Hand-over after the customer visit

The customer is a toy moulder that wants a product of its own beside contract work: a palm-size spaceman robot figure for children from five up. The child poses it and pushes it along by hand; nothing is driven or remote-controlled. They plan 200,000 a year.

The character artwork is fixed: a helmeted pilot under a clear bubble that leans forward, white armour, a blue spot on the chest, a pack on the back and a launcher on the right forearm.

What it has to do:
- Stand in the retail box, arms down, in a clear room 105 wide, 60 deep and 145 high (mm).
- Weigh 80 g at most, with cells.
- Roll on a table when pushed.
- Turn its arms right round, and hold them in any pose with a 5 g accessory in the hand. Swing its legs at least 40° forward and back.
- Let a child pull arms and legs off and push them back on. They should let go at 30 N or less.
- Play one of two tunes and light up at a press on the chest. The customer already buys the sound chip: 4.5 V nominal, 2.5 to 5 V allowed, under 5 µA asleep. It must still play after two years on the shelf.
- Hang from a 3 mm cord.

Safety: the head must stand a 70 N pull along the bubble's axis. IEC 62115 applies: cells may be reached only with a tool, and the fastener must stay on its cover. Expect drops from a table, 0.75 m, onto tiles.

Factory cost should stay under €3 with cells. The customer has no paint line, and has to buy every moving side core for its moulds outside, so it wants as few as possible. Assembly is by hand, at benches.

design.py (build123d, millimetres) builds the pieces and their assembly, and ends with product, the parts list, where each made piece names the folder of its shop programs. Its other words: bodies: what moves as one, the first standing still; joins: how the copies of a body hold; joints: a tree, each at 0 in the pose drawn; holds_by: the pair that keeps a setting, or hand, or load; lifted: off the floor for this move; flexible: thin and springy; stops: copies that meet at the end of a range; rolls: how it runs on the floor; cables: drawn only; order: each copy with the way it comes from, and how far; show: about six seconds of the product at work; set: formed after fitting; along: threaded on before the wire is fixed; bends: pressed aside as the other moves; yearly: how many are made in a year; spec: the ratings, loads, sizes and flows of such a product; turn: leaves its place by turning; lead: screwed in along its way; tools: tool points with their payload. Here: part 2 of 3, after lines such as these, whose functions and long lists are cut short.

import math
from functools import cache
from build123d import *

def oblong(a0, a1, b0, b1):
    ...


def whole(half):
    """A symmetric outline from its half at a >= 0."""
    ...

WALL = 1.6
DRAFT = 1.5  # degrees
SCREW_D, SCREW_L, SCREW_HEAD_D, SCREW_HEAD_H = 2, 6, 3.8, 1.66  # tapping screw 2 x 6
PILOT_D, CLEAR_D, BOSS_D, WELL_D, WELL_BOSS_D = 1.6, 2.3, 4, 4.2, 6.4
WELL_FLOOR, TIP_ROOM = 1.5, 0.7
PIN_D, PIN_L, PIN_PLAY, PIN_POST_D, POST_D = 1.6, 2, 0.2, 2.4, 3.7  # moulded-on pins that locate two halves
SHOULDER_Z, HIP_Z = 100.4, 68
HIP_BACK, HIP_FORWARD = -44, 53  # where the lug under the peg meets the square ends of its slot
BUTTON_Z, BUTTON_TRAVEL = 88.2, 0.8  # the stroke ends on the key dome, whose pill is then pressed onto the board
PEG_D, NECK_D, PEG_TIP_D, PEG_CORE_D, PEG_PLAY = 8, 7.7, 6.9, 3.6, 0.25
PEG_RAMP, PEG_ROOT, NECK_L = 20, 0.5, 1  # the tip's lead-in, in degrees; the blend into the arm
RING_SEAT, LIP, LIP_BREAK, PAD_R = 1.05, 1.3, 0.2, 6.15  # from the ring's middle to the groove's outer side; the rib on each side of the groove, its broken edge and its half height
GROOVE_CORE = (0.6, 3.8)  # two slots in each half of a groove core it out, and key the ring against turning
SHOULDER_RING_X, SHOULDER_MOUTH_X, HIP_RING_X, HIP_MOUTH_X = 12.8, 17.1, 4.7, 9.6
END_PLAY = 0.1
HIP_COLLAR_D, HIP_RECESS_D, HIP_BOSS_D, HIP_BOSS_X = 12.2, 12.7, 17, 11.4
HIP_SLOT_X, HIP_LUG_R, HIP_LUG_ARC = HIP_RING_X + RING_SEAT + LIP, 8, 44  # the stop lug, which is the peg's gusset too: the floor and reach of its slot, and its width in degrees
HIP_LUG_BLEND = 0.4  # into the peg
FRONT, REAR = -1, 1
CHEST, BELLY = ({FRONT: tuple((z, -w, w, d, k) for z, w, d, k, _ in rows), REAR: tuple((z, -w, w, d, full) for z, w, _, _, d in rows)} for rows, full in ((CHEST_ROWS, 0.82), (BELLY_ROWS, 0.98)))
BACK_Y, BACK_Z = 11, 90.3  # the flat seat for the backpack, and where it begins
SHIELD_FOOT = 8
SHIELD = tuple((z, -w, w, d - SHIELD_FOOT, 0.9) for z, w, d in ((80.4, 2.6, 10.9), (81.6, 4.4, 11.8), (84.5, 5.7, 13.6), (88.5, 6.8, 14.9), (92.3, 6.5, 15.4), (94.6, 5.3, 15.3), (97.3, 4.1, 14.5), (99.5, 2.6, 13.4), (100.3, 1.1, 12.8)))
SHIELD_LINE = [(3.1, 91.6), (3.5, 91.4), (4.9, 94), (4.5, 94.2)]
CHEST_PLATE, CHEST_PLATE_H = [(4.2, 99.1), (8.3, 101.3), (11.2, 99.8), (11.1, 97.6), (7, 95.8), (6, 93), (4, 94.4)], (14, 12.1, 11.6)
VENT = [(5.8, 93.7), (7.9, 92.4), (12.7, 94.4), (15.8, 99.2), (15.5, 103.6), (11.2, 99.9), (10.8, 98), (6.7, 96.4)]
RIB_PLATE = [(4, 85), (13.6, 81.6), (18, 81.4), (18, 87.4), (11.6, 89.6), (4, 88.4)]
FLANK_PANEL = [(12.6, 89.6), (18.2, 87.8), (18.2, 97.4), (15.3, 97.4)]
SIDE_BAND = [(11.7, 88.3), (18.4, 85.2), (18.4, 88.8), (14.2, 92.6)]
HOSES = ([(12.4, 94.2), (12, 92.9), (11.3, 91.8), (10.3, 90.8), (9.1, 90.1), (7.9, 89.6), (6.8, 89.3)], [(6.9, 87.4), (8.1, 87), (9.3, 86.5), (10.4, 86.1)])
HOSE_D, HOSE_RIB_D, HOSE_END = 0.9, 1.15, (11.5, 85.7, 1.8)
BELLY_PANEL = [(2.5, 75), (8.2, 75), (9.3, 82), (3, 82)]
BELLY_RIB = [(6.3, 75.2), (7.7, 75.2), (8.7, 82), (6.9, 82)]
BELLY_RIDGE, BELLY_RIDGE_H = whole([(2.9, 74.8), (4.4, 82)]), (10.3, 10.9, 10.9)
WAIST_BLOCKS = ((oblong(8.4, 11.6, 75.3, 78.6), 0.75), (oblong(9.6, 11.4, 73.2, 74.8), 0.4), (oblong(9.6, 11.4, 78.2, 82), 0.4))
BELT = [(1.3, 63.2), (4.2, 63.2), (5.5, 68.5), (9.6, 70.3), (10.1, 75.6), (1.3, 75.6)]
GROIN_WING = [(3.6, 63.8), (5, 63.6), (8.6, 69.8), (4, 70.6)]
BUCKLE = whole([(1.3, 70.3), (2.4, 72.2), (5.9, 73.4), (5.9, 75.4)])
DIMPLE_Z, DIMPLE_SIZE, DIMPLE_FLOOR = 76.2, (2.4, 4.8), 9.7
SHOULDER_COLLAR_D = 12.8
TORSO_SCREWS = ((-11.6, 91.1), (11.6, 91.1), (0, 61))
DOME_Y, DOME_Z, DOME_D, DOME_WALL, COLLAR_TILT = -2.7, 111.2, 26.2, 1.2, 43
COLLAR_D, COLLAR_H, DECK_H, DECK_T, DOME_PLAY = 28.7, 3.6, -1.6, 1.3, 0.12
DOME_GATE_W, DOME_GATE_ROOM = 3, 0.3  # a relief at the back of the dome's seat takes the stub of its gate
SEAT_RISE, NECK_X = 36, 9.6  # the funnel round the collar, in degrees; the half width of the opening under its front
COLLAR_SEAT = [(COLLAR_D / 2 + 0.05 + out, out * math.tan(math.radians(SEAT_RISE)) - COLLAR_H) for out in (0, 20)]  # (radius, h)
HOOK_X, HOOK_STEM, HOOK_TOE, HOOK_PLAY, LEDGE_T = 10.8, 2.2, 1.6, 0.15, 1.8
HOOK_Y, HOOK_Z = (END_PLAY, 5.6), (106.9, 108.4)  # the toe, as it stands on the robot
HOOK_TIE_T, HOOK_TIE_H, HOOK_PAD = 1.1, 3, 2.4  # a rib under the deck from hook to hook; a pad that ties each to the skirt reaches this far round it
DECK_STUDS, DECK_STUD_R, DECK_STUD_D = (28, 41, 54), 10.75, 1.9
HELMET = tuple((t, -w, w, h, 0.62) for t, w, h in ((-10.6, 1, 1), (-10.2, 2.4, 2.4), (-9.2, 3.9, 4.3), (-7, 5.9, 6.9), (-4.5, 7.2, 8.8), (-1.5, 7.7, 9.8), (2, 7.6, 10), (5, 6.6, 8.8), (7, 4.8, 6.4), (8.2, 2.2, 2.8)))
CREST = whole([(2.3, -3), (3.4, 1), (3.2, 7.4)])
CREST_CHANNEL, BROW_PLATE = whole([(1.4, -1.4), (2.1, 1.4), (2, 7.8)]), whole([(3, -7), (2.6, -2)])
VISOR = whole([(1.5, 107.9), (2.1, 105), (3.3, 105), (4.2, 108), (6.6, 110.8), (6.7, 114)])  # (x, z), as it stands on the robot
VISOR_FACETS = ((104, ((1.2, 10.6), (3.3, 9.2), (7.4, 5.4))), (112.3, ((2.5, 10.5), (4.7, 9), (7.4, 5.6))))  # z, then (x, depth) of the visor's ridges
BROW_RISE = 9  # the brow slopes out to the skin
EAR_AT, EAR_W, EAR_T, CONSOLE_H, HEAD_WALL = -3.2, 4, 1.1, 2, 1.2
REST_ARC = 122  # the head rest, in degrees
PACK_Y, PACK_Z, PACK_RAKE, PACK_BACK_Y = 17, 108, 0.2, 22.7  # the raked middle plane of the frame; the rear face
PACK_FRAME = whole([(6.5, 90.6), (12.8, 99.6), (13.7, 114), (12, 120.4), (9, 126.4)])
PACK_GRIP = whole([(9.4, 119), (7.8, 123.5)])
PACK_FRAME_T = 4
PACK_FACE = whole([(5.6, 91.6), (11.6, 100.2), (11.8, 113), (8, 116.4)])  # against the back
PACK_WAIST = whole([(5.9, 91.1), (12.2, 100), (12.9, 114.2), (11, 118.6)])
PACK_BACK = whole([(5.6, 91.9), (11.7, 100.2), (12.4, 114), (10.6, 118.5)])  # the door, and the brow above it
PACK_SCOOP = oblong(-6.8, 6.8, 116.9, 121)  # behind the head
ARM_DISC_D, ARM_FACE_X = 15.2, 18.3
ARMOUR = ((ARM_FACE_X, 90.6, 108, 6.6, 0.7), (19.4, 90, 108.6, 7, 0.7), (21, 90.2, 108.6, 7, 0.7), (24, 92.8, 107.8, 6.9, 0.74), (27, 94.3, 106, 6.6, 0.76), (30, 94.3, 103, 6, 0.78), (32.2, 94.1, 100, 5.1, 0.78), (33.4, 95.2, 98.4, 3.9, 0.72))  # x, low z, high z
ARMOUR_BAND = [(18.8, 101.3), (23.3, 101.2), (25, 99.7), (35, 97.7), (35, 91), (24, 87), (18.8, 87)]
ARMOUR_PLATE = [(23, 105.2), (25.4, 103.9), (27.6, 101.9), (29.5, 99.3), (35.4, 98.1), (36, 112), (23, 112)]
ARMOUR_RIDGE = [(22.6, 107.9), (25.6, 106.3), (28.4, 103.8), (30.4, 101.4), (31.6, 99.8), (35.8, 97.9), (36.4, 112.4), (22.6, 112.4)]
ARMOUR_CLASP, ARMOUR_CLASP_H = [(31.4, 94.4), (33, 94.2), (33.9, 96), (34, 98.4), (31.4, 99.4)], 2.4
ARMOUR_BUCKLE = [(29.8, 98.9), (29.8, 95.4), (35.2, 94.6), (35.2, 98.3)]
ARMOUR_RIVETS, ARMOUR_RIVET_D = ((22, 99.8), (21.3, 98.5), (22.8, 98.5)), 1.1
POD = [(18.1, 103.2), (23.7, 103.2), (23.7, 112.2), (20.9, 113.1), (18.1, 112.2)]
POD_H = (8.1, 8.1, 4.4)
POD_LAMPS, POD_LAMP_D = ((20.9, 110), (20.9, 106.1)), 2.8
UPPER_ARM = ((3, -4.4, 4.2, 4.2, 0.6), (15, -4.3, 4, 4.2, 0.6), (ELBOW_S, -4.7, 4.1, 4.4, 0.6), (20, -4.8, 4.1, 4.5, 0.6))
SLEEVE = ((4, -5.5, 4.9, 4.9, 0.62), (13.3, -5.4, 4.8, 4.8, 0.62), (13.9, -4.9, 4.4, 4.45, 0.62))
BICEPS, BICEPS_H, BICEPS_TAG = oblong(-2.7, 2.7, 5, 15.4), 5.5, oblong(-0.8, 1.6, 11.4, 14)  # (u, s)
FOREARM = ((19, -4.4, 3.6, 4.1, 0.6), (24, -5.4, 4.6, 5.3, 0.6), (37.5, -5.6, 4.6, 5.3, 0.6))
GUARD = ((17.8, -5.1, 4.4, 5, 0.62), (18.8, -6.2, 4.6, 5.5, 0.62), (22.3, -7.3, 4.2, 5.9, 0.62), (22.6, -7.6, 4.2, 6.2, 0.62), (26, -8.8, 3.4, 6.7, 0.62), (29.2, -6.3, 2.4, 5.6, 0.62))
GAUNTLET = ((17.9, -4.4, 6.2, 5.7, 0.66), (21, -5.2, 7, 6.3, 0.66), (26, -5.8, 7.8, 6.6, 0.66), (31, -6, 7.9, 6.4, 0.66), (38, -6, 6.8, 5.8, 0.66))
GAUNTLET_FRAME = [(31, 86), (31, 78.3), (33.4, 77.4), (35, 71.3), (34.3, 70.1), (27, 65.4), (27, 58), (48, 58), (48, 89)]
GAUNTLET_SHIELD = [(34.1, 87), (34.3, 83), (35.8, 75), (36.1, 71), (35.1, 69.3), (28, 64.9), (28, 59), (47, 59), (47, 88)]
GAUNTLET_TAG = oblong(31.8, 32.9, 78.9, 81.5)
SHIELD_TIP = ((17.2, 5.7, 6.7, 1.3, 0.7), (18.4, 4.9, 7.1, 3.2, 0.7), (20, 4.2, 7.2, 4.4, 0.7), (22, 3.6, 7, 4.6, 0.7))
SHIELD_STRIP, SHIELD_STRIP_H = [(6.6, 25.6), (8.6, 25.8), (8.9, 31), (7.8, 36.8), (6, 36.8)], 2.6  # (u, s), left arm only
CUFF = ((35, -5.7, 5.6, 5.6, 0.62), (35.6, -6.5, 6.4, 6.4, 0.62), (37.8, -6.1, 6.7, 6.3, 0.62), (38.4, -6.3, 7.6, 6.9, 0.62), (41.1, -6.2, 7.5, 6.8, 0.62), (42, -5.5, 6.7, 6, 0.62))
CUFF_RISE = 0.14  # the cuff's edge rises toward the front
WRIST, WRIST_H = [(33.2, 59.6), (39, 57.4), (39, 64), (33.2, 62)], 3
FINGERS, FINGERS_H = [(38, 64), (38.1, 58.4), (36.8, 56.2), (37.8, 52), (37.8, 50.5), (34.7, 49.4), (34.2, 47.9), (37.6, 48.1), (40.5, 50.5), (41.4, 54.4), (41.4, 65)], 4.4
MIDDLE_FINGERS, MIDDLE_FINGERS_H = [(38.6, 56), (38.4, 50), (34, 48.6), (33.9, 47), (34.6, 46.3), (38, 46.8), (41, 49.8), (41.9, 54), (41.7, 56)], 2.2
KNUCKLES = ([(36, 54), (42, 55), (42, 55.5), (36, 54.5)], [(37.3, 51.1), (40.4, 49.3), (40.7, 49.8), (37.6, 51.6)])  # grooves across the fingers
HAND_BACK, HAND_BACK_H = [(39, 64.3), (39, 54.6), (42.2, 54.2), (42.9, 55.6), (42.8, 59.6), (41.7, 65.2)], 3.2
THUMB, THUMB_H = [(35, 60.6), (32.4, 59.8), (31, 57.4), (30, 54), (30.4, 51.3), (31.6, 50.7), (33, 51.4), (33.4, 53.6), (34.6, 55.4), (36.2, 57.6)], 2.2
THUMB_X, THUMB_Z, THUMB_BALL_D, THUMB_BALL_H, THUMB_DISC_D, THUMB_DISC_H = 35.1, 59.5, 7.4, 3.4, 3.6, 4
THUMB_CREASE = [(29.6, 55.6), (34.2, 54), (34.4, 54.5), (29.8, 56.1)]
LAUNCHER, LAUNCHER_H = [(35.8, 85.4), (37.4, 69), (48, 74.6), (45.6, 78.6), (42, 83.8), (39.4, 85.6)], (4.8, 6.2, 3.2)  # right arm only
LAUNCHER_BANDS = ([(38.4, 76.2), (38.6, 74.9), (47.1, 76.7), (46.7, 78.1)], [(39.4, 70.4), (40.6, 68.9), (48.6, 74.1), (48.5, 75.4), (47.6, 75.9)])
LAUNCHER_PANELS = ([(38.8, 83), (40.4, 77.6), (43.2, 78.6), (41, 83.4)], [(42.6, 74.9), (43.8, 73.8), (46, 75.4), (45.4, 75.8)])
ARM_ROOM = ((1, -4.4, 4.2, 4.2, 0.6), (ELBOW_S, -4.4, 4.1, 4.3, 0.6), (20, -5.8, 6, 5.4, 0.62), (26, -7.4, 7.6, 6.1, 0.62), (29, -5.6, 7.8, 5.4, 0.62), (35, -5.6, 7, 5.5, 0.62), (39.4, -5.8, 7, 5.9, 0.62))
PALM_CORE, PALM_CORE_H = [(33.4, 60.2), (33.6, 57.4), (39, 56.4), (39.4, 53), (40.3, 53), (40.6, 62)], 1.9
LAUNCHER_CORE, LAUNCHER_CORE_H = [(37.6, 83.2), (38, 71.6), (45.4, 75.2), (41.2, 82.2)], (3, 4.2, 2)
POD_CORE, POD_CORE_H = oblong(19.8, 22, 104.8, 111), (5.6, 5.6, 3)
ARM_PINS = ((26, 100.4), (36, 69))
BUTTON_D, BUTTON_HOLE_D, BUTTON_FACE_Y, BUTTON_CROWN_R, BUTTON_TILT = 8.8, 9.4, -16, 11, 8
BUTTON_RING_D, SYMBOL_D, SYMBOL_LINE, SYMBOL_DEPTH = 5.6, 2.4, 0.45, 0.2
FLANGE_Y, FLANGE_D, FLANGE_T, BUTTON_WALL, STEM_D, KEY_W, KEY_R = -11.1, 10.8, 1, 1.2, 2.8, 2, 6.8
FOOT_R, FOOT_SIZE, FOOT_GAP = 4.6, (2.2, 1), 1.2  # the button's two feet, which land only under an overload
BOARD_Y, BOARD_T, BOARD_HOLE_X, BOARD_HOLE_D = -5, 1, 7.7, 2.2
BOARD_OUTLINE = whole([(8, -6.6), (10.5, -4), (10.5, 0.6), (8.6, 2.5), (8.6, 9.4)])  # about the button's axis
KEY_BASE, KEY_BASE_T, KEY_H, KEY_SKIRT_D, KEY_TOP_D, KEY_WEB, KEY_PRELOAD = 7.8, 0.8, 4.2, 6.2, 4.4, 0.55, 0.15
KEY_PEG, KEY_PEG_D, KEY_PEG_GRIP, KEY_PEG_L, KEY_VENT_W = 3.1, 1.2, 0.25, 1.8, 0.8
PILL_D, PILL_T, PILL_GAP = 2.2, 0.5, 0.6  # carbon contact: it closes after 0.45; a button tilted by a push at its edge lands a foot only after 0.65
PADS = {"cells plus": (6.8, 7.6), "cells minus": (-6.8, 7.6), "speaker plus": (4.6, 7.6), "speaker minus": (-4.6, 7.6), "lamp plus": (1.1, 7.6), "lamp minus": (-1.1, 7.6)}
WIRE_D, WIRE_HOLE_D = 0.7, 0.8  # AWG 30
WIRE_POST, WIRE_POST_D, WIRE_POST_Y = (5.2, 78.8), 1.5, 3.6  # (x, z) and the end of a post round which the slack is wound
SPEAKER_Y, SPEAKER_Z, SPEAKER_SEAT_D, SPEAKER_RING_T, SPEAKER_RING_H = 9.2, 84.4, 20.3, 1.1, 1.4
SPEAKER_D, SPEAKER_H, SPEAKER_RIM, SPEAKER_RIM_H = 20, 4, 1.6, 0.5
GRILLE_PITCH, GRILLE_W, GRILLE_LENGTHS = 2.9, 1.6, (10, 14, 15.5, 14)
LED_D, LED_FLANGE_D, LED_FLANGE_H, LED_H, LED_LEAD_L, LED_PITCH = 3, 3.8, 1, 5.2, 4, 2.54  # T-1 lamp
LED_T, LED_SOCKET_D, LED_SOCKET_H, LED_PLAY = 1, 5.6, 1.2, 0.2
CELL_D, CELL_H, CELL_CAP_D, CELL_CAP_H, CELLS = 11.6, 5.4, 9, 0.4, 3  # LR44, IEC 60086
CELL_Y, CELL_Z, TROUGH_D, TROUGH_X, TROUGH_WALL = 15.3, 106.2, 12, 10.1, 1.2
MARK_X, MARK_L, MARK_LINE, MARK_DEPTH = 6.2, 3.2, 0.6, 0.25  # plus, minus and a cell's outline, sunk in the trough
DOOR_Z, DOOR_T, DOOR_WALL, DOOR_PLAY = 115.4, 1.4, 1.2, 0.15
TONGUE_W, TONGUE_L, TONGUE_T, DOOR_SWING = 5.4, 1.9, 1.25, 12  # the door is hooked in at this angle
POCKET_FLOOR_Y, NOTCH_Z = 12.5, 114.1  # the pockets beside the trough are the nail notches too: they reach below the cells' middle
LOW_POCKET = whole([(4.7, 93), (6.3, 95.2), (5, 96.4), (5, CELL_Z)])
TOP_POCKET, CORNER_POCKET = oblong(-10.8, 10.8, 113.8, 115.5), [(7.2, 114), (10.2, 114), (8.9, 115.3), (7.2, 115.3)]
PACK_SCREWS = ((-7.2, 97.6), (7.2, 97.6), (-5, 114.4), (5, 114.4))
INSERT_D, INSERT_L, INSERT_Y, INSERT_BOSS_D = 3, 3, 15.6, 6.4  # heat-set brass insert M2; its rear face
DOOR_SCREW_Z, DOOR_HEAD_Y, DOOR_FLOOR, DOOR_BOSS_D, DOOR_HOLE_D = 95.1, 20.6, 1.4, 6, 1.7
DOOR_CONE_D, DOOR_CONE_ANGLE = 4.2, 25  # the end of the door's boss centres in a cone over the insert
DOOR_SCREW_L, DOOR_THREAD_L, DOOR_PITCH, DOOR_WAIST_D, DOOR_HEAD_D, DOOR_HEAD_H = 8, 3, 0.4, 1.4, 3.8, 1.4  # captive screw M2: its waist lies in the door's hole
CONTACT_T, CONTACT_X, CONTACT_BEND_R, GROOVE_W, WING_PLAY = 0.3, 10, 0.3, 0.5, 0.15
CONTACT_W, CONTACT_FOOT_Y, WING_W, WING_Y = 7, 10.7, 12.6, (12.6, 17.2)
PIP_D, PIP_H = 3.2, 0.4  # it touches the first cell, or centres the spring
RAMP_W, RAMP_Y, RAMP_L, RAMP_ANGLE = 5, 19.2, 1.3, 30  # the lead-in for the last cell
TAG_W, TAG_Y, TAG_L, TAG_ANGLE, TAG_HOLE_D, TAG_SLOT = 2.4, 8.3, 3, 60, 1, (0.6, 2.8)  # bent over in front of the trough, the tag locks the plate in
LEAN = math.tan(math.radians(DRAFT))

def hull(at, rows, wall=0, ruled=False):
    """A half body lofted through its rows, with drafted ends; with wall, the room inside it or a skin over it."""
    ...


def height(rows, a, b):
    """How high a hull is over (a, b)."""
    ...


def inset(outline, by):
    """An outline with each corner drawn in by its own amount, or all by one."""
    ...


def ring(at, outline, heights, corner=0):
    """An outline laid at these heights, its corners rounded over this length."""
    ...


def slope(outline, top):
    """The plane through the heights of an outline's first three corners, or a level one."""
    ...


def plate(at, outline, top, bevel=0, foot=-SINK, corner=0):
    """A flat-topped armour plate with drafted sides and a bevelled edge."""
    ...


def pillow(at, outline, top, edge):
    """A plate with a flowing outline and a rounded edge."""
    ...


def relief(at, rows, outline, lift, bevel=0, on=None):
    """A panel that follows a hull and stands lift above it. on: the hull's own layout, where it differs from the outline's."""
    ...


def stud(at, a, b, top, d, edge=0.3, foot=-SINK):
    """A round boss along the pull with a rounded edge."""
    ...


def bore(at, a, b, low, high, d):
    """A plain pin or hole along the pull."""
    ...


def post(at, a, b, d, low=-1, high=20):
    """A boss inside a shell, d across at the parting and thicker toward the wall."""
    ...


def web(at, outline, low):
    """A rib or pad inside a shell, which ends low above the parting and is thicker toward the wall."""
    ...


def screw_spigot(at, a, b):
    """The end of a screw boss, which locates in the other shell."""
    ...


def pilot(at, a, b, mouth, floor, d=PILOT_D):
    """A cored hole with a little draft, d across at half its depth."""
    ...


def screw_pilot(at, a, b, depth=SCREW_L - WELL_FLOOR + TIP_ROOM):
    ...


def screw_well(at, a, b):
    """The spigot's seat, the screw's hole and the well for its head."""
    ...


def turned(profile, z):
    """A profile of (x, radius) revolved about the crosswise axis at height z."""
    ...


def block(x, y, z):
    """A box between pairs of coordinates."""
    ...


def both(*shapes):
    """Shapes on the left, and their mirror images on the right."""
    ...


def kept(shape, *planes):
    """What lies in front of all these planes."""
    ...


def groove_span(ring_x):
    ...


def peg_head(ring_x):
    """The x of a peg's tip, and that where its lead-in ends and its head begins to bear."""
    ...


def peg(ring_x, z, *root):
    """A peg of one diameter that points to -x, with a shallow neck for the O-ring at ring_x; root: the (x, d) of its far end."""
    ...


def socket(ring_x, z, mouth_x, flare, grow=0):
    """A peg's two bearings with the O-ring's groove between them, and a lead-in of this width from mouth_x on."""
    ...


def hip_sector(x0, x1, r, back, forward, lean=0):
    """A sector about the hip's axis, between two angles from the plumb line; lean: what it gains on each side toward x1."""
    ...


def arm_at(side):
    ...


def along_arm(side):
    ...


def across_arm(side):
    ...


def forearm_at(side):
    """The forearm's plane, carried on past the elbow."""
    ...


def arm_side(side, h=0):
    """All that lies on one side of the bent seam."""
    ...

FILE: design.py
@cache
def arm_skin(side):
    """The outside that both arms share."""
    at, along, across, fore, half = arm_at(side), along_arm(side), across_arm(side), forearm_at(side), arm_side(side)
    disc_x, disc_r = SHOULDER_MOUTH_X + END_PLAY, ARM_DISC_D / 2
    with BuildPart() as skin:
        add(hull(across, ARMOUR) & half)
        for outline, lift in ((ARMOUR_BAND, 0.25), (ARMOUR_PLATE, 0.4), (ARMOUR_BUCKLE, 0.6), (ARMOUR_RIDGE, 0.9)):
            add(relief(at, ARMOUR, outline, lift, on=across) & half)
        add(plate(at, ARMOUR_CLASP, ARMOUR_CLASP_H, 0.3) & half)
        add([stud(at, x, z, height(ARMOUR, z, x) + 0.7, ARMOUR_RIVET_D, 0.4, 5) for x, z in ARMOUR_RIVETS])
        add(plate(at, POD, POD_H, 0.5, corner=1.3) & half)
        pod_face = slope(POD, POD_H)
        for x, z in POD_LAMPS:
            lamp = Plane(at(x, z, pod_face(x, z)), z_dir=(at(x + 1, z, pod_face(x, z)) - at(x, z, pod_face(x, z))).cross(at(x, z + 1, pod_face(x, z + 1)) - at(x, z, pod_face(x, z))) * -side)
            if side == FRONT:
                add(lamp.offset(-0.2) * Solid.make_cone(POD_LAMP_D / 2 + 0.35, POD_LAMP_D / 2 - 0.25, 0.75))
        add(turned([(disc_x, PEG_D / 2 - 0.2), (disc_x + 0.15, disc_r - 0.3), (disc_x + 0.5, disc_r), (ARM_FACE_X + 1, disc_r)], SHOULDER_Z) & half)
        for rows in (UPPER_ARM, SLEEVE):
            add(hull(along, rows, ruled=True) & half)
        add([plate(along, BICEPS, BICEPS_H, 0.35, foot=2), plate(along, BICEPS_TAG, BICEPS_H + 0.25, foot=4)])
        for rows in (FOREARM, GUARD):
            add(hull(along, rows, ruled=True) & half)
        add(hull(along, GAUNTLET) & plate(fore, GAUNTLET_FRAME, 9, foot=-2) & half)
        add(relief(fore, GAUNTLET, GAUNTLET_SHIELD, 0.4, on=along) & half)
        add(hull(along, SHIELD_TIP) & half)
        add(relief(fore, GAUNTLET, GAUNTLET_TAG, 0.25, on=along) & arm_side(side, 2))
        add(hull(lambda u, s, h: along(u, s - CUFF_RISE * h * (side == FRONT and s > CUFF[4][0] - 1), h), CUFF, ruled=True) & half)
        for outline, top, bevel in ((WRIST, WRIST_H, 0), (FINGERS, FINGERS_H, 0.5), (MIDDLE_FINGERS, MIDDLE_FINGERS_H, 0.4), (HAND_BACK, HAND_BACK_H, 0.6)):
            add(plate(fore, outline, top, bevel, corner=0.9) & half)
        add([web(fore, outline, FINGERS_H - 0.3) for outline in KNUCKLES], mode=Mode.SUBTRACT)
        add((pillow(fore, THUMB, THUMB_H, 0.9) & half) - web(fore, THUMB_CREASE, THUMB_H - 0.3))
        add(stud(fore, THUMB_X, THUMB_Z - 0.7, THUMB_BALL_H, THUMB_BALL_D, 1.8, -2) & half)
        add([stud(fore, THUMB_X, THUMB_Z, THUMB_DISC_H, THUMB_DISC_D, 0.3, 1), stud(fore, THUMB_X, THUMB_Z, THUMB_DISC_H + 0.3, THUMB_DISC_D / 2, 0.2, 2)])
    return skin.part


@cache
def arm_rooms(side, launcher, wall=WALL):
    """The hollows of an arm half."""
    at, fore, more = arm_at(side), forearm_at(side), WALL - wall
    cores = [(at, POD_CORE, POD_CORE_H), (fore, PALM_CORE, (PALM_CORE_H,) * 3)] + [(fore, LAUNCHER_CORE, LAUNCHER_CORE_H)] * launcher
    pockets = [plate(on, inset(outline, -more / 2), tuple(h + more / 2 for h in top), foot=-1.5) for on, outline, top in cores]
    return [hull(across_arm(side), ARMOUR, wall - 0.2), hull(along_arm(side), ARM_ROOM, wall, ruled=True), *pockets]


@cache
def arm_shell(side):
    # what both arms share: the hollow half with its pins and its half of the shoulder peg
    at, root_x = arm_at(side), SHOULDER_MOUTH_X + END_PLAY
    posts = [post(at, *place, PIN_POST_D if side == REAR else POST_D, -3) for place in ARM_PINS]
    with BuildPart() as half:
        add(arm_skin(side))
        for room in arm_rooms(side, False):
            add(room.cut(*posts), mode=Mode.SUBTRACT)
        add(peg(SHOULDER_RING_X, SHOULDER_Z, (root_x - PEG_ROOT, PEG_D), (root_x + 0.2, PEG_D + 2 * (PEG_ROOT + 0.2))) & arm_side(side))
        add(plate(at, oblong(peg_head(SHOULDER_RING_X)[1], ARM_FACE_X + 2 * WALL, SHOULDER_Z - PEG_CORE_D / 2, SHOULDER_Z + PEG_CORE_D / 2), PEG_CORE_D / 2, 0.9, -1), mode=Mode.SUBTRACT)
        if side == REAR:
            add([bore(at, *place, -PIN_L, 1, PIN_D) for place in ARM_PINS])
        else:
            add([pilot(at, *place, -0.6, 2 * PIN_L + 0.4, PIN_D + PIN_PLAY) for place in ARM_PINS], mode=Mode.SUBTRACT)
    return half.part


def left_arm(side):
    with BuildPart() as half:
        add(arm_shell(side))
        add(plate(along_arm(side), SHIELD_STRIP, SHIELD_STRIP_H, 0.4) & arm_side(side))
    return half.part


def right_arm(side):
    """The right forearm carries the launcher."""
    fore, face = forearm_at(side), slope(LAUNCHER, LAUNCHER_H)
    with BuildPart() as launcher:
        add(plate(fore, LAUNCHER, LAUNCHER_H, 1, corner=2) & arm_side(side))
        for outline in LAUNCHER_BANDS:
            add(plate(fore, outline, tuple(face(*p) + 0.35 for p in outline[:3]), 0.3) & arm_side(side))
        for outline in LAUNCHER_PANELS:
            add(plate(fore, outline, tuple(face(*p) + 0.2 for p in outline[:3]), foot=1))
        add(hull(along_arm(side), ARM_ROOM, WALL - 0.4, ruled=True), mode=Mode.SUBTRACT)
    with BuildPart() as half:
        add(arm_shell(side))
        add(launcher.part)
        add(arm_rooms(side, True)[-1], mode=Mode.SUBTRACT)
        mirror(about=Plane.YZ, mode=Mode.REPLACE)
    return half.part


def make_left_arm_front():
    return left_arm(FRONT)


def make_left_arm_rear():
    return left_arm(REAR)


def make_right_arm_front():
    return right_arm(FRONT)


def make_right_arm_rear():
    return right_arm(REAR)


# ---------------------------------------------------------------- Torso

COLLAR = Plane((0, DOME_Y, DOME_Z)).rotated((COLLAR_TILT, 0, 0))


@cache
def torso_at(side, base=0):
    return lambda x, z, h: Vector(x, side * (h + base), z)


def torso_parting(side, h=0):
    return Plane((0, side * h, 0), z_dir=(0, side, 0))


def about_collar(profile):
    """A profile of (radius, h) revolved about the collar's axis."""
    with BuildPart() as part:
        with BuildSketch(Plane.XZ):
            Polygon((0, profile[0][1]), *profile, (0, profile[-1][1]), align=None)
        revolve(axis=Axis.Z)
    return COLLAR * part.part.solid().rotate(Axis.Z, 90)


def neck_relief():
    """Room for the collar behind the shield and the chest plates."""
    r = COLLAR_D / 2 + 0.15
    return about_collar([(r, -COLLAR_H - 2.5), (r, 5)]) & block((-NECK_X, NECK_X), (-20, 1), (90, 104))


def back_seat(wall=0):
    """All that lies behind the backpack's seat."""
    return kept(block((-30, 30), (BACK_Y - wall, 30), (80, 130)), Plane((0, BACK_Y, BACK_Z - wall), z_dir=(0, 0.3, 1)))


def hose(points):
    """A ribbed hose that lies on the chest."""
    at, parts = torso_at(FRONT), []
    tops = [height(CHEST[FRONT], *p) + 1.1 for p in points]
    for p, q, top, next_top in zip(points, points[1:], tops, tops[1:]):
        p, q = Vector(*p), Vector(*q)
        along = (q - p).normalized()
        across = Vector(-along.Y, along.X)
        core = [p - across * HOSE_D / 2, q - across * HOSE_D / 2, q + across * HOSE_D / 2, p + across * HOSE_D / 2]
        parts.append(plate(at, [(c.X, c.Y) for c in core], (top - 0.4, next_top - 0.4, next_top - 0.4), foot=min(top, next_top) - 2.4))
    return parts + [stud(at, *p, top, HOSE_RIB_D, 0.4, top - 2.8) for p, top in zip(points, tops)]


@cache
def torso_skin(side):
    """The outside of a torso shell."""
    at, rim, chest, belly = torso_at(side), torso_parting(side), CHEST[side], BELLY[side]
    with BuildPart() as skin:
        add(kept(hull(at, chest), rim))
        add(kept(hull(at, belly), rim))
        add(both(kept(relief(at, chest, RIB_PLATE, 0.4), rim)))
        add(both(kept(relief(at, chest, SIDE_BAND, 1), rim)))
        add(both(kept(relief(at, chest, FLANK_PANEL, 0.25), rim)))
        collar_x, collar_r = SHOULDER_MOUTH_X, SHOULDER_COLLAR_D / 2
        add(both(kept(turned([(13, collar_r), (collar_x - 0.15, collar_r), (collar_x, PEG_D / 2 - 0.2)], SHOULDER_Z), rim)))
        if side == FRONT:
            add(both(kept(relief(at, chest, VENT, 1.6, 0.9), torso_parting(side, 2))))
        else:
            add(back_seat(), mode=Mode.SUBTRACT)
        add(about_collar(COLLAR_SEAT), mode=Mode.SUBTRACT)
        if side == FRONT:
            add(hull(torso_at(side, SHIELD_FOOT), SHIELD))
            add(both(plate(at, CHEST_PLATE, CHEST_PLATE_H, 0.35, foot=7)))
            add(neck_relief(), mode=Mode.SUBTRACT)
            add(both(kept(plate(at, SHIELD_LINE, 20, foot=14.2), torso_parting(side, 14.3))), mode=Mode.SUBTRACT)
            for points in HOSES:
                add(both(*hose(points)))
            add(both(stud(at, *HOSE_END[:2], height(chest, *HOSE_END[:2]) + 1.4, HOSE_END[2], 0.7, 6)))
            add(both(kept(relief(at, belly, BELLY_PANEL, 0.55, 0.3), torso_parting(side, 1))))
            for outline, lift in ((BELLY_RIB, 0.85), *WAIST_BLOCKS):
                add(both(kept(relief(at, belly, outline, lift), torso_parting(side, 1))))
            add(plate(at, BELLY_RIDGE, BELLY_RIDGE_H, 0.8, foot=7))
            add(both(kept(relief(at, belly, GROIN_WING, 0.3), torso_parting(side, 1))))
            add(both(kept(relief(at, belly, BELT, 0.9, 0.2), torso_parting(side, 1))))
            add(kept(relief(at, belly, BUCKLE, 1.45, 0.3), torso_parting(side, 1)))
            with BuildSketch(Plane.XZ.offset(DIMPLE_FLOOR)):
                with Locations((0, DIMPLE_Z)):
                    SlotOverall(*DIMPLE_SIZE[::-1], rotation=90)
            extrude(amount=3, taper=-6, mode=Mode.SUBTRACT)
    return skin.part


@cache
def torso_rooms(side, wall=WALL):
    """The hollows of a torso shell."""
    chest = hull(torso_at(side), CHEST[side], wall)
    return [chest if side == FRONT else chest - back_seat(wall), hull(torso_at(side), BELLY[side], wall)]


def hip_slot(grow=0):
    """The stop lug runs in this slot under the left hip's socket."""
    wider = HIP_LUG_ARC / 2 + 0.2
    floor_x, r = HIP_SLOT_X - grow, (PEG_D + PEG_PLAY) / 2 + grow
    room = turned([(floor_x - HIP_LUG_BLEND - 0.1, r - 0.1), (floor_x, r + HIP_LUG_BLEND), (floor_x, HIP_LUG_R + grow), (HIP_BOSS_X, HIP_LUG_R + grow)], HIP_Z)
    return room & hip_sector(HIP_RING_X, HIP_BOSS_X + 1, HIP_LUG_R + 1, HIP_BACK - wider, HIP_FORWARD + wider)


def sockets(grow=0):
    shoulder = socket(SHOULDER_RING_X, SHOULDER_Z, SHOULDER_MOUTH_X - PEG_ROOT - 0.1, PEG_ROOT + 0.3, grow)
    return both(shoulder, socket(HIP_RING_X, HIP_Z, HIP_BOSS_X - 0.5, 1.4, grow), hip_slot(grow))


def socket_ribs(side):
    """Two ribs hold each socket's groove between them. At the hip a web backs the ends of the lug's slot."""
    at, ribs = torso_at(side), []
    for ring_x, z, end_x in ((SHOULDER_RING_X, SHOULDER_Z, 20), (HIP_RING_X, HIP_Z, HIP_SLOT_X)):
        inner, outer = groove_span(ring_x)
        cores = [oblong(inner + 0.3, outer - 0.3, *sorted(z + way * reach for reach in GROOVE_CORE)) for way in (-1, 1)]
        ribs.append(web(at, oblong(inner - LIP, end_x, z - PAD_R, z + PAD_R), -2).cut(*(plate(at, core, 11, foot=-3) for core in cores)))
    return both(*ribs, web(at, oblong(HIP_SLOT_X - 0.5, 20, HIP_Z - HIP_LUG_R, HIP_Z + 0.6), -2))


def torso_shell(side, solids):
    """A hollow torso shell with its sockets, with these solids left standing inside it."""
    collar_r = HIP_COLLAR_D / 2
    with BuildPart() as shell:
        add(torso_skin(side))
        add(both(kept(turned([(HIP_RING_X, collar_r), (HIP_MOUTH_X - 0.1, collar_r), (HIP_MOUTH_X, PEG_D / 2 - 0.2)], HIP_Z), torso_parting(side))))
        for room in torso_rooms(side):
            add(room.cut(*solids, *socket_ribs(side)), mode=Mode.SUBTRACT)
        for tool in sockets():
            add(tool, mode=Mode.SUBTRACT)
    return shell.part


def button_keyway():
    return block((-KEY_W / 2 - 0.15, KEY_W / 2 + 0.15), (FLANGE_Y, 0), (BUTTON_Z, BUTTON_Z + KEY_R + 0.3))

def make_torso_front():
    at = torso_at(FRONT)
    board_holes = [(way * BOARD_HOLE_X, BUTTON_Z) for way in (-1, 1)]
    # screw bosses, the board's bosses, the button's seat and key guides, the stops for the collar's hooks and two posts for the wires
    inside = [post(at, *place, BOSS_D, -2) for place in TORSO_SCREWS] + [post(at, *place, BOSS_D - 0.2, -BOARD_Y) for place in board_holes]
    inside.append(web(at, oblong(-1.4, 1.4, 55, TORSO_SCREWS[2][1]), 0.6))
    inside.append(post(at, 0, BUTTON_Z, FLANGE_D + 1.6, -FLANGE_Y))
    inside += both(block((KEY_W / 2 + 0.15, KEY_W / 2 + 1.25), (-20, FLANGE_Y + FLANGE_T + FOOT_GAP), (BUTTON_Z + FLANGE_D / 2, BUTTON_Z + KEY_R + 0.3)))
    inside += both(block((HOOK_X + HOOK_PLAY, 20), (-6, 2), (SHOULDER_Z + PAD_R - 0.5, HOOK_Z[1] + 1)))
    with BuildPart() as front:
        add(torso_shell(FRONT, inside))
        add([screw_spigot(at, *place) for place in TORSO_SCREWS])
        add([screw_pilot(at, x, z, height(rows[FRONT], x, z) - WALL) for (x, z), rows in zip(TORSO_SCREWS, (CHEST, CHEST, BELLY))], mode=Mode.SUBTRACT)
        add(both(stud(torso_at(REAR), *WIRE_POST, WIRE_POST_Y, WIRE_POST_D, 0.5, WALL / 2 - height(BELLY[FRONT], *WIRE_POST))))
        add([pilot(at, *place, -BOARD_Y - 0.2, -BOARD_Y - BOARD_T + SCREW_L + TIP_ROOM) for place in board_holes], mode=Mode.SUBTRACT)
        add([pilot(at, 0, BUTTON_Z, 0, -FLANGE_Y, FLANGE_D + 0.6), post(at, 0, BUTTON_Z, BUTTON_HOLE_D - 0.3, 5), button_keyway()], mode=Mode.SUBTRACT)
    return front.part


def back_window():
    """The opening in the back that takes the cell trough and the contacts' tags."""
    return trough_bulge(DOOR_PLAY) + block((-CONTACT_X - 0.4, CONTACT_X + 0.4), (TAG_Y - 1.6, BACK_Y), (CELL_Z - TAG_W / 2 - 0.3, CELL_Z + TAG_W / 2 + 0.3))


def make_torso_rear():
    # the back, with its screw wells, speaker seat, sound slots, the ledges over the collar's hooks and the window for the cell trough
    at = torso_at(REAR)
    inside = [post(at, *place, WELL_BOSS_D, -2) for place in TORSO_SCREWS]
    inside.append(post(at, 0, SPEAKER_Z, SPEAKER_SEAT_D + 2 * SPEAKER_RING_T, SPEAKER_Y - SPEAKER_RING_H))
    inside += both(web(at, oblong(TORSO_SCREWS[1][0] - 1.2, 20, TORSO_SCREWS[1][1], SHOULDER_Z - PAD_R + 0.5), -2))
    ledge_z = HOOK_Z[1] + HOOK_PLAY
    inside += both(plate(torso_at(FRONT, -BACK_Y), oblong(HOOK_X + HOOK_PLAY + 0.1, 20, ledge_z + 0.1, ledge_z + LEDGE_T), BACK_Y - 0.8, 0.3, foot=0))
    with BuildPart() as rear:
        add(torso_shell(REAR, inside))
        add([tool for place in TORSO_SCREWS for tool in screw_well(at, *place)], mode=Mode.SUBTRACT)
        add([pilot(at, 0, SPEAKER_Z, -0.5, SPEAKER_Y, SPEAKER_SEAT_D + 0.1), bore(at, 0, SPEAKER_Z, 3, SPEAKER_Y + 0.5, SPEAKER_D - 2 * SPEAKER_RIM)], mode=Mode.SUBTRACT)
        with BuildSketch(Plane.XZ.offset(-SPEAKER_Y)):  # sound slots
            for i, length in enumerate(GRILLE_LENGTHS):
                with Locations((0, SPEAKER_Z + GRILLE_PITCH * (i - len(GRILLE_LENGTHS) // 2))):
                    SlotOverall(length, GRILLE_W)
        extrude(amount=-5, mode=Mode.SUBTRACT)
        add(back_window(), mode=Mode.SUBTRACT)
        add([bore(at, *place, 5, 15, CLEAR_D) for place in PACK_SCREWS] + [bore(at, *place, 7, BACK_Y - WALL, WELL_D) for place in PACK_SCREWS], mode=Mode.SUBTRACT)
    return rear.part


# ---------------------------------------------------------------- Collar, head and dome (built upright about the dome's centre)


def deck_at(x, t, h):
    return Vector(x, t, DECK_H + h)


def hook_toe():
    """The corners (t, h) of a hook's toe: front and rear of its underside, then rear and front of its top."""
    corners = (COLLAR.to_local_coords(Vector(0, y, z)) for y, z in oblong(*HOOK_Y, *HOOK_Z))
    return [(p.Y, p.Z) for p in corners]


def across_collar(outline, x0, x1):
    """An outline of (t, h) drawn out from x0 to x1."""
    return Solid.extrude(Face(Wire.make_polygon([(x0, t, h) for t, h in outline])), (x1 - x0, 0, 0))


def hook_windows():
    """The way through the deck to the top and the front of each toe."""
    heel, _, rear, front = hook_toe()
    sides = [[(t + way * END_PLAY, h), (t + way * 2 * END_PLAY, 1)] for (t, h), way in ((heel, -1), (rear, 1))]
    return both(across_collar([*sides[0][::-1], heel, front, rear, *sides[1]], HOOK_X, HOOK_X + HOOK_TOE + END_PLAY))


def make_collar():
    r, seat, under = COLLAR_D / 2, DOME_D / 2 + DOME_PLAY, DECK_H - DECK_T
    toe, below = hook_toe(), lambda x, t, h: Vector(x, t, under - h)
    with BuildPart() as collar:
        with BuildSketch(Plane.XZ):
            with BuildLine():
                Polyline((r, -COLLAR_H), (r - 1.3, -COLLAR_H), (r - 1.4, under), (0, under), (0, DECK_H), (seat, DECK_H), (seat + 0.03, 0), (seat + 0.87, 0))
                Bezier((seat + 0.87, 0), (r - 0.05, -0.3), (r, -COLLAR_H))
            make_face()
        revolve(axis=Axis.Z)
        with BuildSketch(Plane.XY.offset(DECK_H)):  # room for the stub of the dome's gate
            Circle(seat + DOME_GATE_ROOM)
            Rectangle(DOME_GATE_W, r, align=(Align.CENTER, Align.MIN), mode=Mode.INTERSECT)
        extrude(amount=COLLAR_H, taper=-DRAFT, mode=Mode.SUBTRACT)
        for angle in DECK_STUDS:
            x, t = DECK_STUD_R * math.sin(math.radians(angle)), -DECK_STUD_R * math.cos(math.radians(angle))
            add(both(stud(deck_at, x, t, 1.3, DECK_STUD_D, 0.8)))
        with BuildSketch(Plane.XZ.rotated((0, 0, 90 - REST_ARC / 2))):  # the head rest
            with Locations((DECK_STUD_R - 0.3, DECK_H)):
                Trapezoid(1.6, 1.2, 76, align=(Align.CENTER, Align.MIN))
        revolve(axis=Axis.Z, revolution_arc=REST_ARC)
        with BuildSketch(Plane.XY.offset(DECK_H)):  # lamp socket
            with Locations((0, LED_T)):
                Circle(LED_SOCKET_D / 2)
        extrude(amount=LED_SOCKET_H, taper=DRAFT)
        with Locations((0, LED_T)):
            Hole((LED_D + LED_PLAY) / 2)
        # two hooks with their pads and the rib between them; a window over each forms its toe
        stem = [(toe[0][0] - 0.15, under + 0.1), *toe[:3], (toe[2][0] + 0.15, under + 0.1)]
        flanks = ([(HOOK_X - HOOK_STEM + LEAN * (under - h), t, h) for t, h in stem], [(HOOK_X, t, h) for t, h in stem])
        add(both(Solid.make_loft([Wire.make_polygon(flank) for flank in flanks], True)))
        add(plate(below, oblong(-HOOK_X + 1, HOOK_X - 1, toe[2][0] - HOOK_TIE_T + 0.25, toe[2][0] + 0.25), HOOK_TIE_H, foot=-0.1))
        pad = plate(below, oblong(HOOK_X - HOOK_STEM - HOOK_PAD / 2, r, toe[0][0] - HOOK_PAD, toe[2][0] + HOOK_PAD), COLLAR_H + under - 0.05, foot=-0.1)
        add(both(pad & bore(below, 0, 0, -1, 2, COLLAR_D - 1.5)))
        add(hook_windows(), mode=Mode.SUBTRACT)
        add(both(across_collar(toe, HOOK_X, HOOK_X + HOOK_TOE)))
    return collar.part


def visor_facets(wall=0):
    """All that lies behind the visor's facets, or a wall further in."""
    at, (chin_z, chin), (brow_z, brow) = torso_at(FRONT), *VISOR_FACETS
    layers = ((chin_z - 6, chin), *VISOR_FACETS, (brow_z + BROW_RISE, [(x, depth + BROW_RISE * math.tan(math.radians(COLLAR_TILT - DRAFT))) for x, depth in brow]))
    return Solid.make_loft([Wire.make_polygon([at(x, z, depth - wall) for x, depth in whole([*ridges, (ridges[-1][0], -12)])]) for z, ridges in layers], True)


def visor_recess():
    """The faceted visor is sunk into the face."""
    return COLLAR.to_local_coords(plate(lambda x, z, h: torso_at(FRONT)(x, z, 16 - h), inset(VISOR, -0.1), 12) - visor_facets())


def make_head():
    deck = Plane.XY.offset(DECK_H)
    with BuildPart() as head:
        add(kept(hull(deck_at, HELMET), deck))
        add(kept(relief(deck_at, HELMET, BROW_PLATE, 0.35), deck))
        add(kept(relief(deck_at, HELMET, CREST, 0.7, 0.4), deck))
        add(web(deck_at, CREST_CHANNEL, 1) - hull(deck_at, HELMET, -0.45), mode=Mode.SUBTRACT)
        add(visor_recess(), mode=Mode.SUBTRACT)
        with BuildSketch(deck):  # two ears reach under the dome's rim, and cover the hooks' windows
            Circle(DOME_D / 2 - DOME_WALL - 0.15)
            Polygon(*oblong(-DOME_D, DOME_D, EAR_AT, hook_toe()[2][0] + 0.4), align=None, mode=Mode.INTERSECT)
            with Locations((0, EAR_AT)):
                Rectangle(DOME_D, EAR_W)
            Circle(DOME_D / 2 - 0.1, mode=Mode.INTERSECT)
        extrude(amount=EAR_T, taper=DRAFT)
        add(both(plate(deck_at, oblong(6, 10.2, EAR_AT - 1.6, EAR_AT + 1.6), CONSOLE_H, 0.3, foot=0.5)))
        add(both(*(stud(deck_at, x, EAR_AT + t, CONSOLE_H + 0.3, 0.9, 0.2, 1) for x in (8.2, 9.4) for t in (-0.7, 0.7))))
        add(hull(deck_at, HELMET, HEAD_WALL) & COLLAR.to_local_coords(visor_facets(HEAD_WALL + 0.1)), mode=Mode.SUBTRACT)  # thin enough to glow
    return head.part


def make_dome():
    r = DOME_D / 2
    with BuildPart() as dome:
        with BuildSketch(Plane.XZ):
            Circle(r)
            Circle(r - DOME_WALL, mode=Mode.SUBTRACT)
            Rectangle(r, r, align=Align.MIN, mode=Mode.INTERSECT)
            Polygon((r - DOME_WALL, 0), (r - DOME_WALL + 0.03, DECK_H), (r + 0.03, DECK_H), (r, 0), align=None)
        revolve(axis=Axis.Z)
        with Locations((0, EAR_AT, DECK_H)):  # notches over the head's ears
            Box(DOME_D + 2, EAR_W + 0.4, 2 * (EAR_T + 0.03), mode=Mode.SUBTRACT)
    return dome.part


# ---------------------------------------------------------------- Backpack and door


def pack_middle(z):
    return PACK_Y + PACK_RAKE * (z - PACK_Z)


def pack_at(x, z, h):
    return Vector(x, pack_middle(z) + h, z)


def flat_at(x, z, y):
    return Vector(x, y, z)


def trough(d, x, top_y):
    """The cells' U-shaped room, open to the rear, with draft."""
    sections = []
    for way in (-1, 1):
        edge = lambda y, z: Vector(way * (x + LEAN * 0.6 * (y - CELL_Y)), y, CELL_Z + z)
        low, high, flare = edge(CELL_Y, -d / 2), edge(CELL_Y, d / 2), LEAN * (top_y - CELL_Y)
        corners = [high, edge(top_y, d / 2 + flare), edge(top_y, -d / 2 - flare), low]
        sections.append(Wire([Edge.make_three_point_arc(low, edge(CELL_Y - d / 2, 0), high), *(Edge.make_line(p, q) for p, q in zip(corners, corners[1:]))]))
    return Solid.make_loft(sections, True)


def trough_bulge(grow=0):
    """The trough's outside, where it stands in the torso's back."""
    r, half = TROUGH_D / 2 + TROUGH_WALL + grow, TROUGH_X + TROUGH_WALL + grow
    return Solid.make_cylinder(r, 2 * half, Plane((-half, CELL_Y, CELL_Z), z_dir=(1, 0, 0)))


def pack_plane(h):
    """A raked plane of the frame, looking to the rear. The door's rim lies on the frame's rear face."""
    return Plane(pack_at(0, PACK_Z, h), z_dir=(0, 1, -PACK_RAKE))


def pack_hump(wall=0):
    """The outside of door and brow, or the room inside it."""
    at = torso_at(REAR)
    return plate(at, inset(PACK_BACK, wall), PACK_BACK_Y - DOOR_T, foot=BACK_Y, corner=0.9) if wall else plate(at, PACK_BACK, PACK_BACK_Y, 0.4, POCKET_FLOOR_Y, 1.5)


def pack_pocket(outline, floor_y):
    """A pocket that opens to the rear."""
    return plate(lambda x, z, h: flat_at(x, z, PACK_BACK_Y - h), outline, PACK_BACK_Y - floor_y)


def tongue_window(grow=0):
    """The room for the door's tongue, which runs out to the front."""
    half, low = TONGUE_W / 2 + DOOR_PLAY + grow, DOOR_Z + DOOR_PLAY
    end_y, top = PACK_BACK_Y - DOOR_T - DOOR_PLAY + grow, DOOR_Z + TONGUE_L + 0.2 + grow
    fall = LEAN * (end_y - BACK_Y + 1)
    return Solid.make_loft([ring(flat_at, oblong(-half - more, half + more, low - more / 2, top + more), y) for y, more in ((end_y, 0), (BACK_Y - 1, fall))], True)


def door_cone(grow=0):
    """The end of the door's boss, or its seat."""
    rise = (DOOR_BOSS_D - DOOR_CONE_D) / 2 / math.tan(math.radians(DOOR_CONE_ANGLE))
    return Solid.make_cone(DOOR_CONE_D / 2 + grow, DOOR_BOSS_D / 2 + grow, rise, Plane((0, INSERT_Y, DOOR_SCREW_Z), z_dir=(0, 1, 0)))


def polarity_marks():
    """Plus, a cell's outline and minus, in the trough's floor."""
    body, cap = MARK_L / 2, MARK_L / 2 - MARK_LINE
    with BuildPart() as marks:
        with BuildSketch(Plane.XZ.offset(-CELL_Y)):
            with Locations((0, CELL_Z)):
                Rectangle(MARK_L, 2 * MARK_L)
                Rectangle(2 * cap, 2 * (MARK_L - MARK_LINE), mode=Mode.SUBTRACT)
            with Locations((body + MARK_LINE / 2, CELL_Z)):
                Rectangle(MARK_LINE, MARK_L)
            with Locations((-MARK_X, CELL_Z), (MARK_X, CELL_Z)):
                Rectangle(MARK_L, MARK_LINE)
            with Locations((-MARK_X, CELL_Z)):
                Rectangle(MARK_LINE, MARK_L)
        extrude(amount=TROUGH_D)
        add(trough(TROUGH_D + 2 * MARK_DEPTH, TROUGH_X, PACK_BACK_Y), mode=Mode.INTERSECT)
    return marks.part


def make_backpack():
    half, at, notch = PACK_FRAME_T / 2, torso_at(REAR), TONGUE_W / 2 + DOOR_PLAY
    layers = ((0.8, -half), (0.15, -half + 0.8), (0, 0), (0.15, half - 0.8), (0.8, half))
    tip_y, wing = BACK_Y - WALL + SCREW_L + TIP_ROOM, WING_W / 2 + WING_PLAY
    with BuildPart() as pack:
        add(Solid.make_loft([ring(flat_at, PACK_FACE, BACK_Y, 1.5), ring(pack_at, PACK_WAIST, 0, 1.5)], True))
        add(plate(at, PACK_SCOOP, PACK_BACK_Y, foot=BACK_Y - 1, corner=1.5), mode=Mode.SUBTRACT)
        add(Solid.make_loft([ring(pack_at, inset(PACK_FRAME, by), h, 2.6) for by, h in layers], True))
        add(Solid.make_loft([ring(pack_at, inset(PACK_GRIP, -by * 0.5), h * 1.05, 1.4) for by, h in layers], True), mode=Mode.SUBTRACT)
        # the brow over the door, the cell trough and the pockets that core the tray out
        add(kept(pack_hump(), pack_plane(half - 0.5), Plane.XY.offset(DOOR_Z + DOOR_PLAY)))
        add(trough_bulge() & block((-20, 20), (0, BACK_Y + 1), (0, 130)))
        add(trough(TROUGH_D, TROUGH_X, PACK_BACK_Y + 1), mode=Mode.SUBTRACT)
        add(polarity_marks(), mode=Mode.SUBTRACT)
        add(pack_pocket(LOW_POCKET, POCKET_FLOOR_Y) - stud(at, 0, DOOR_SCREW_Z, INSERT_Y + 0.9, INSERT_BOSS_D, 0, BACK_Y), mode=Mode.SUBTRACT)
        add(pack_pocket(oblong(-notch, notch, CELL_Z, NOTCH_Z), POCKET_FLOOR_Y), mode=Mode.SUBTRACT)
        add(pack_pocket(TOP_POCKET, tip_y + 1.1), mode=Mode.SUBTRACT)
        add(both(pack_pocket(CORNER_POCKET, POCKET_FLOOR_Y + 1.5)), mode=Mode.SUBTRACT)
        add([pilot(at, *place, BACK_Y - 1, min(tip_y, pack_middle(place[1]) + half - 1)) for place in PACK_SCREWS], mode=Mode.SUBTRACT)
        # grooves for the contacts' wings, and slots for their tags
        add(both(pack_pocket(oblong(CONTACT_X + 0.05 - GROOVE_W, CONTACT_X + 0.05, CELL_Z - wing, CELL_Z + wing), WING_Y[0])), mode=Mode.SUBTRACT)
        add(both(block((CONTACT_X - TAG_SLOT[0], CONTACT_X), (0, BACK_Y), (CELL_Z - TAG_SLOT[1] / 2, CELL_Z + TAG_SLOT[1] / 2))), mode=Mode.SUBTRACT)
        # the door's tongue hooks under the brow, and its screw runs into the insert, whose hole goes through to take the melt and the screw's tip
        add([tongue_window(), door_cone(0.05), bore(at, 0, DOOR_SCREW_Z, BACK_Y - 1, INSERT_Y + 0.1, INSERT_D)], mode=Mode.SUBTRACT)
    return pack.part


def make_door():
    # a cap that hooks in at the top and is screwed at the bottom; the screw's thread draws back into its boss
    at, seat, inside_y = torso_at(REAR), pack_plane(PACK_FRAME_T / 2), PACK_BACK_Y - DOOR_T
    cone = door_cone()
    with BuildPart() as door:
        add(kept(pack_hump(), seat, Plane((0, 0, DOOR_Z), z_dir=(0, 0, -1))))
        add(kept(pack_hump(DOOR_WALL), Plane((0, 0, DOOR_Z - DOOR_WALL), z_dir=(0, 0, -1))), mode=Mode.SUBTRACT)
        add([cone, post(at, 0, DOOR_SCREW_Z, DOOR_BOSS_D - LEAN * cone.bounding_box().max.Y, cone.bounding_box().max.Y, inside_y + 0.5)])
        add([bore(at, 0, DOOR_SCREW_Z, DOOR_HEAD_Y, 24, DOOR_HEAD_D + 0.3), bore(at, 0, DOOR_SCREW_Z, 0, 24, DOOR_HOLE_D)], mode=Mode.SUBTRACT)
        add(pilot(at, 0, DOOR_SCREW_Z, INSERT_Y - 0.2, DOOR_HEAD_Y - DOOR_FLOOR, CLEAR_D), mode=Mode.SUBTRACT)
        with BuildSketch(Plane.YZ):  # the tongue
            top_y, root_z, tip_z = inside_y - DOOR_PLAY - 0.05, DOOR_Z - DOOR_WALL - 0.2, DOOR_Z + TONGUE_L
            Polygon((inside_y + 0.1, root_z), (top_y - TONGUE_T, root_z), (top_y - TONGUE_T, tip_z), (top_y - 0.3, tip_z), (top_y, tip_z - 0.4), (top_y, DOOR_Z), (inside_y + 0.1, DOOR_Z), align=None)
        extrude(amount=TONGUE_W / 2, both=True)
        with BuildSketch(Plane.XZ.offset(-PACK_BACK_Y)):  # thumb grooves
            with Locations((0, DOOR_Z - 4)):
                with GridLocations(0, 2, 1, 2):
                    SlotOverall(10, 1)
        extrude(amount=0.3, mode=Mode.SUBTRACT)
    return door.part


# ---------------------------------------------------------------- Button, key dome, board and contacts

BUTTON = Plane((0, FLANGE_Y, BUTTON_Z), x_dir=(1, 0, 0), z_dir=(0, -1, 0))
KEY = Plane((0, BOARD_Y, BUTTON_Z), x_dir=(1, 0, 0), z_dir=(0, -1, 0))
BOARD = Plane((0, BOARD_Y, BUTTON_Z), x_dir=(-1, 0, 0), z_dir=(0, 1, 0))


def button_crown(below=0):
    """The ball whose top is the button's face, which looks slightly down."""
    centre = Vector(0, BUTTON_CROWN_R * math.sin(math.radians(BUTTON_TILT)), FLANGE_Y - BUTTON_FACE_Y - BUTTON_CROWN_R * math.cos(math.radians(BUTTON_TILT)))
    return Solid.make_sphere(BUTTON_CROWN_R - below, Plane(centre, x_dir=(0, 0, -1), z_dir=(0, 1, 0)))


def make_button():
    up = lambda a, b, h: Vector(a, b, h)
    reach = BOARD_Y - FLANGE_Y
    with BuildPart() as button:
        add(stud(up, 0, 0, 6, BUTTON_D - 0.2, 0, 0) & button_crown())
        with BuildSketch(Plane.XY.offset(3)) as marks:  # a ring round the stand-by symbol
            for d in (BUTTON_RING_D, SYMBOL_D):
                Circle((d + SYMBOL_LINE) / 2)
                Circle((d - SYMBOL_LINE) / 2, mode=Mode.SUBTRACT)
            with Locations((0, SYMBOL_D / 2)):
                Rectangle(3 * SYMBOL_LINE, 1.4, mode=Mode.SUBTRACT)
            with Locations((0, SYMBOL_D / 3)):
                Rectangle(SYMBOL_LINE, 1.6)
        add(extrude(amount=4, mode=Mode.PRIVATE) - button_crown(SYMBOL_DEPTH), mode=Mode.SUBTRACT)
        with BuildSketch():  # flange and key
            Circle(FLANGE_D / 2)
            Rectangle(KEY_W, KEY_R, align=(Align.CENTER, Align.MIN))
        extrude(amount=-FLANGE_T)
        add(stud(up, 0, 0, 6, BUTTON_D - 0.2 - 2 * BUTTON_WALL, 0, -2) & button_crown(BUTTON_WALL + SYMBOL_DEPTH), mode=Mode.SUBTRACT)
        down = lambda a, b, h: Vector(a, b, -h)
        add(stud(down, 0, 0, reach - KEY_H + KEY_PRELOAD, STEM_D, 0.2, BUTTON_FACE_Y - FLANGE_Y + 1))  # the stem presses the key dome
        for way in (-1, 1):  # two feet keep an overload off the key dome
            add(plate(down, oblong(-FOOT_SIZE[0] / 2, FOOT_SIZE[0] / 2, way * FOOT_R - FOOT_SIZE[1] / 2, way * FOOT_R + FOOT_SIZE[1] / 2), reach - FOOT_GAP, foot=FLANGE_T))
    return button.part


def make_key_dome():
    # a silicone dome that snaps over, lands its pill on the board and returns the button
    skirt, top, knee = KEY_SKIRT_D / 2, KEY_TOP_D / 2, KEY_H - 1.7
    with BuildPart() as key:
        with BuildSketch():
            RectangleRounded(KEY_BASE, KEY_BASE, 0.5)
            Circle(skirt - KEY_WEB, mode=Mode.SUBTRACT)
        extrude(amount=KEY_BASE_T)
        with BuildSketch(Plane.XZ):
            Polygon((0, PILL_GAP + PILL_T), (PILL_D / 2, PILL_GAP + PILL_T), (PILL_D / 2, knee), (top - KEY_WEB, knee), (skirt - KEY_WEB, KEY_BASE_T), (skirt + 0.05, KEY_BASE_T), (top + 0.05, knee), (top - 0.2, KEY_H), (0, KEY_H), align=None)
        revolve(axis=Axis.Z)
        with Locations((KEY_PEG, KEY_PEG), (-KEY_PEG, -KEY_PEG)):
            Cylinder((KEY_PEG_D + KEY_PEG_GRIP) / 2, KEY_PEG_L, align=(Align.CENTER, Align.CENTER, Align.MAX))
        chamfer(key.edges().group_by(Axis.Z)[0], 0.3)
        Box(KEY_BASE + 1, KEY_VENT_W, 0.5, mode=Mode.SUBTRACT)  # air vents
    return key.part


def make_pill():
    with BuildPart() as pill:
        Cylinder(PILL_D / 2, PILL_T, align=(Align.CENTER, Align.CENTER, Align.MIN))
    return pill.part


def make_board():
    # it stands upright behind the button
    with BuildPart() as board:
        with BuildSketch():
            Polygon(*BOARD_OUTLINE, align=None)
            with Locations((-BOARD_HOLE_X, 0), (BOARD_HOLE_X, 0)):
                Circle(BOARD_HOLE_D / 2, mode=Mode.SUBTRACT)
            with Locations((-KEY_PEG, KEY_PEG), (KEY_PEG, -KEY_PEG)):
                Circle(KEY_PEG_D / 2, mode=Mode.SUBTRACT)
            with Locations(*PADS.values()):
                Circle(WIRE_HOLE_D / 2, mode=Mode.SUBTRACT)
        extrude(amount=BOARD_T)
    return board.part


# A contact is drawn with x as the robot's y, y across the trough and z toward the cells.
CONTACT_CORNER, TAG_HOLE_IN = 0.3, 1.2
RAMP_HINGE, TAG_HINGE = Axis((RAMP_Y, 0, -CONTACT_BEND_R), (0, 1, 0)), Axis((TAG_Y, 0, CONTACT_T + CONTACT_BEND_R), (0, 1, 0))
STACK_X = CONTACT_T + PIP_H - CONTACT_X  # the first cell's plus face
SPRING_L = CONTACT_X - CONTACT_T - STACK_X - CELLS * CELL_H


def contact_outline(tag_y, ramp_y):
    """The flat plate between these ends."""
    half = [(TAG_W / 2, tag_y), (TAG_W / 2, CONTACT_FOOT_Y), (CONTACT_W / 2, CONTACT_FOOT_Y), (CONTACT_W / 2, WING_Y[0]), (WING_W / 2, WING_Y[0]), (WING_W / 2, WING_Y[1]), (RAMP_W / 2, WING_Y[1]), (RAMP_W / 2, ramp_y)]
    return [(y, z) for z, y in whole(half)]


def tag_tip(angle):
    """Where the tag's straight part ends, if this much of its bend is made."""
    return TAG_Y - TAG_L - math.radians(TAG_ANGLE - angle) * (CONTACT_BEND_R + CONTACT_T / 2)
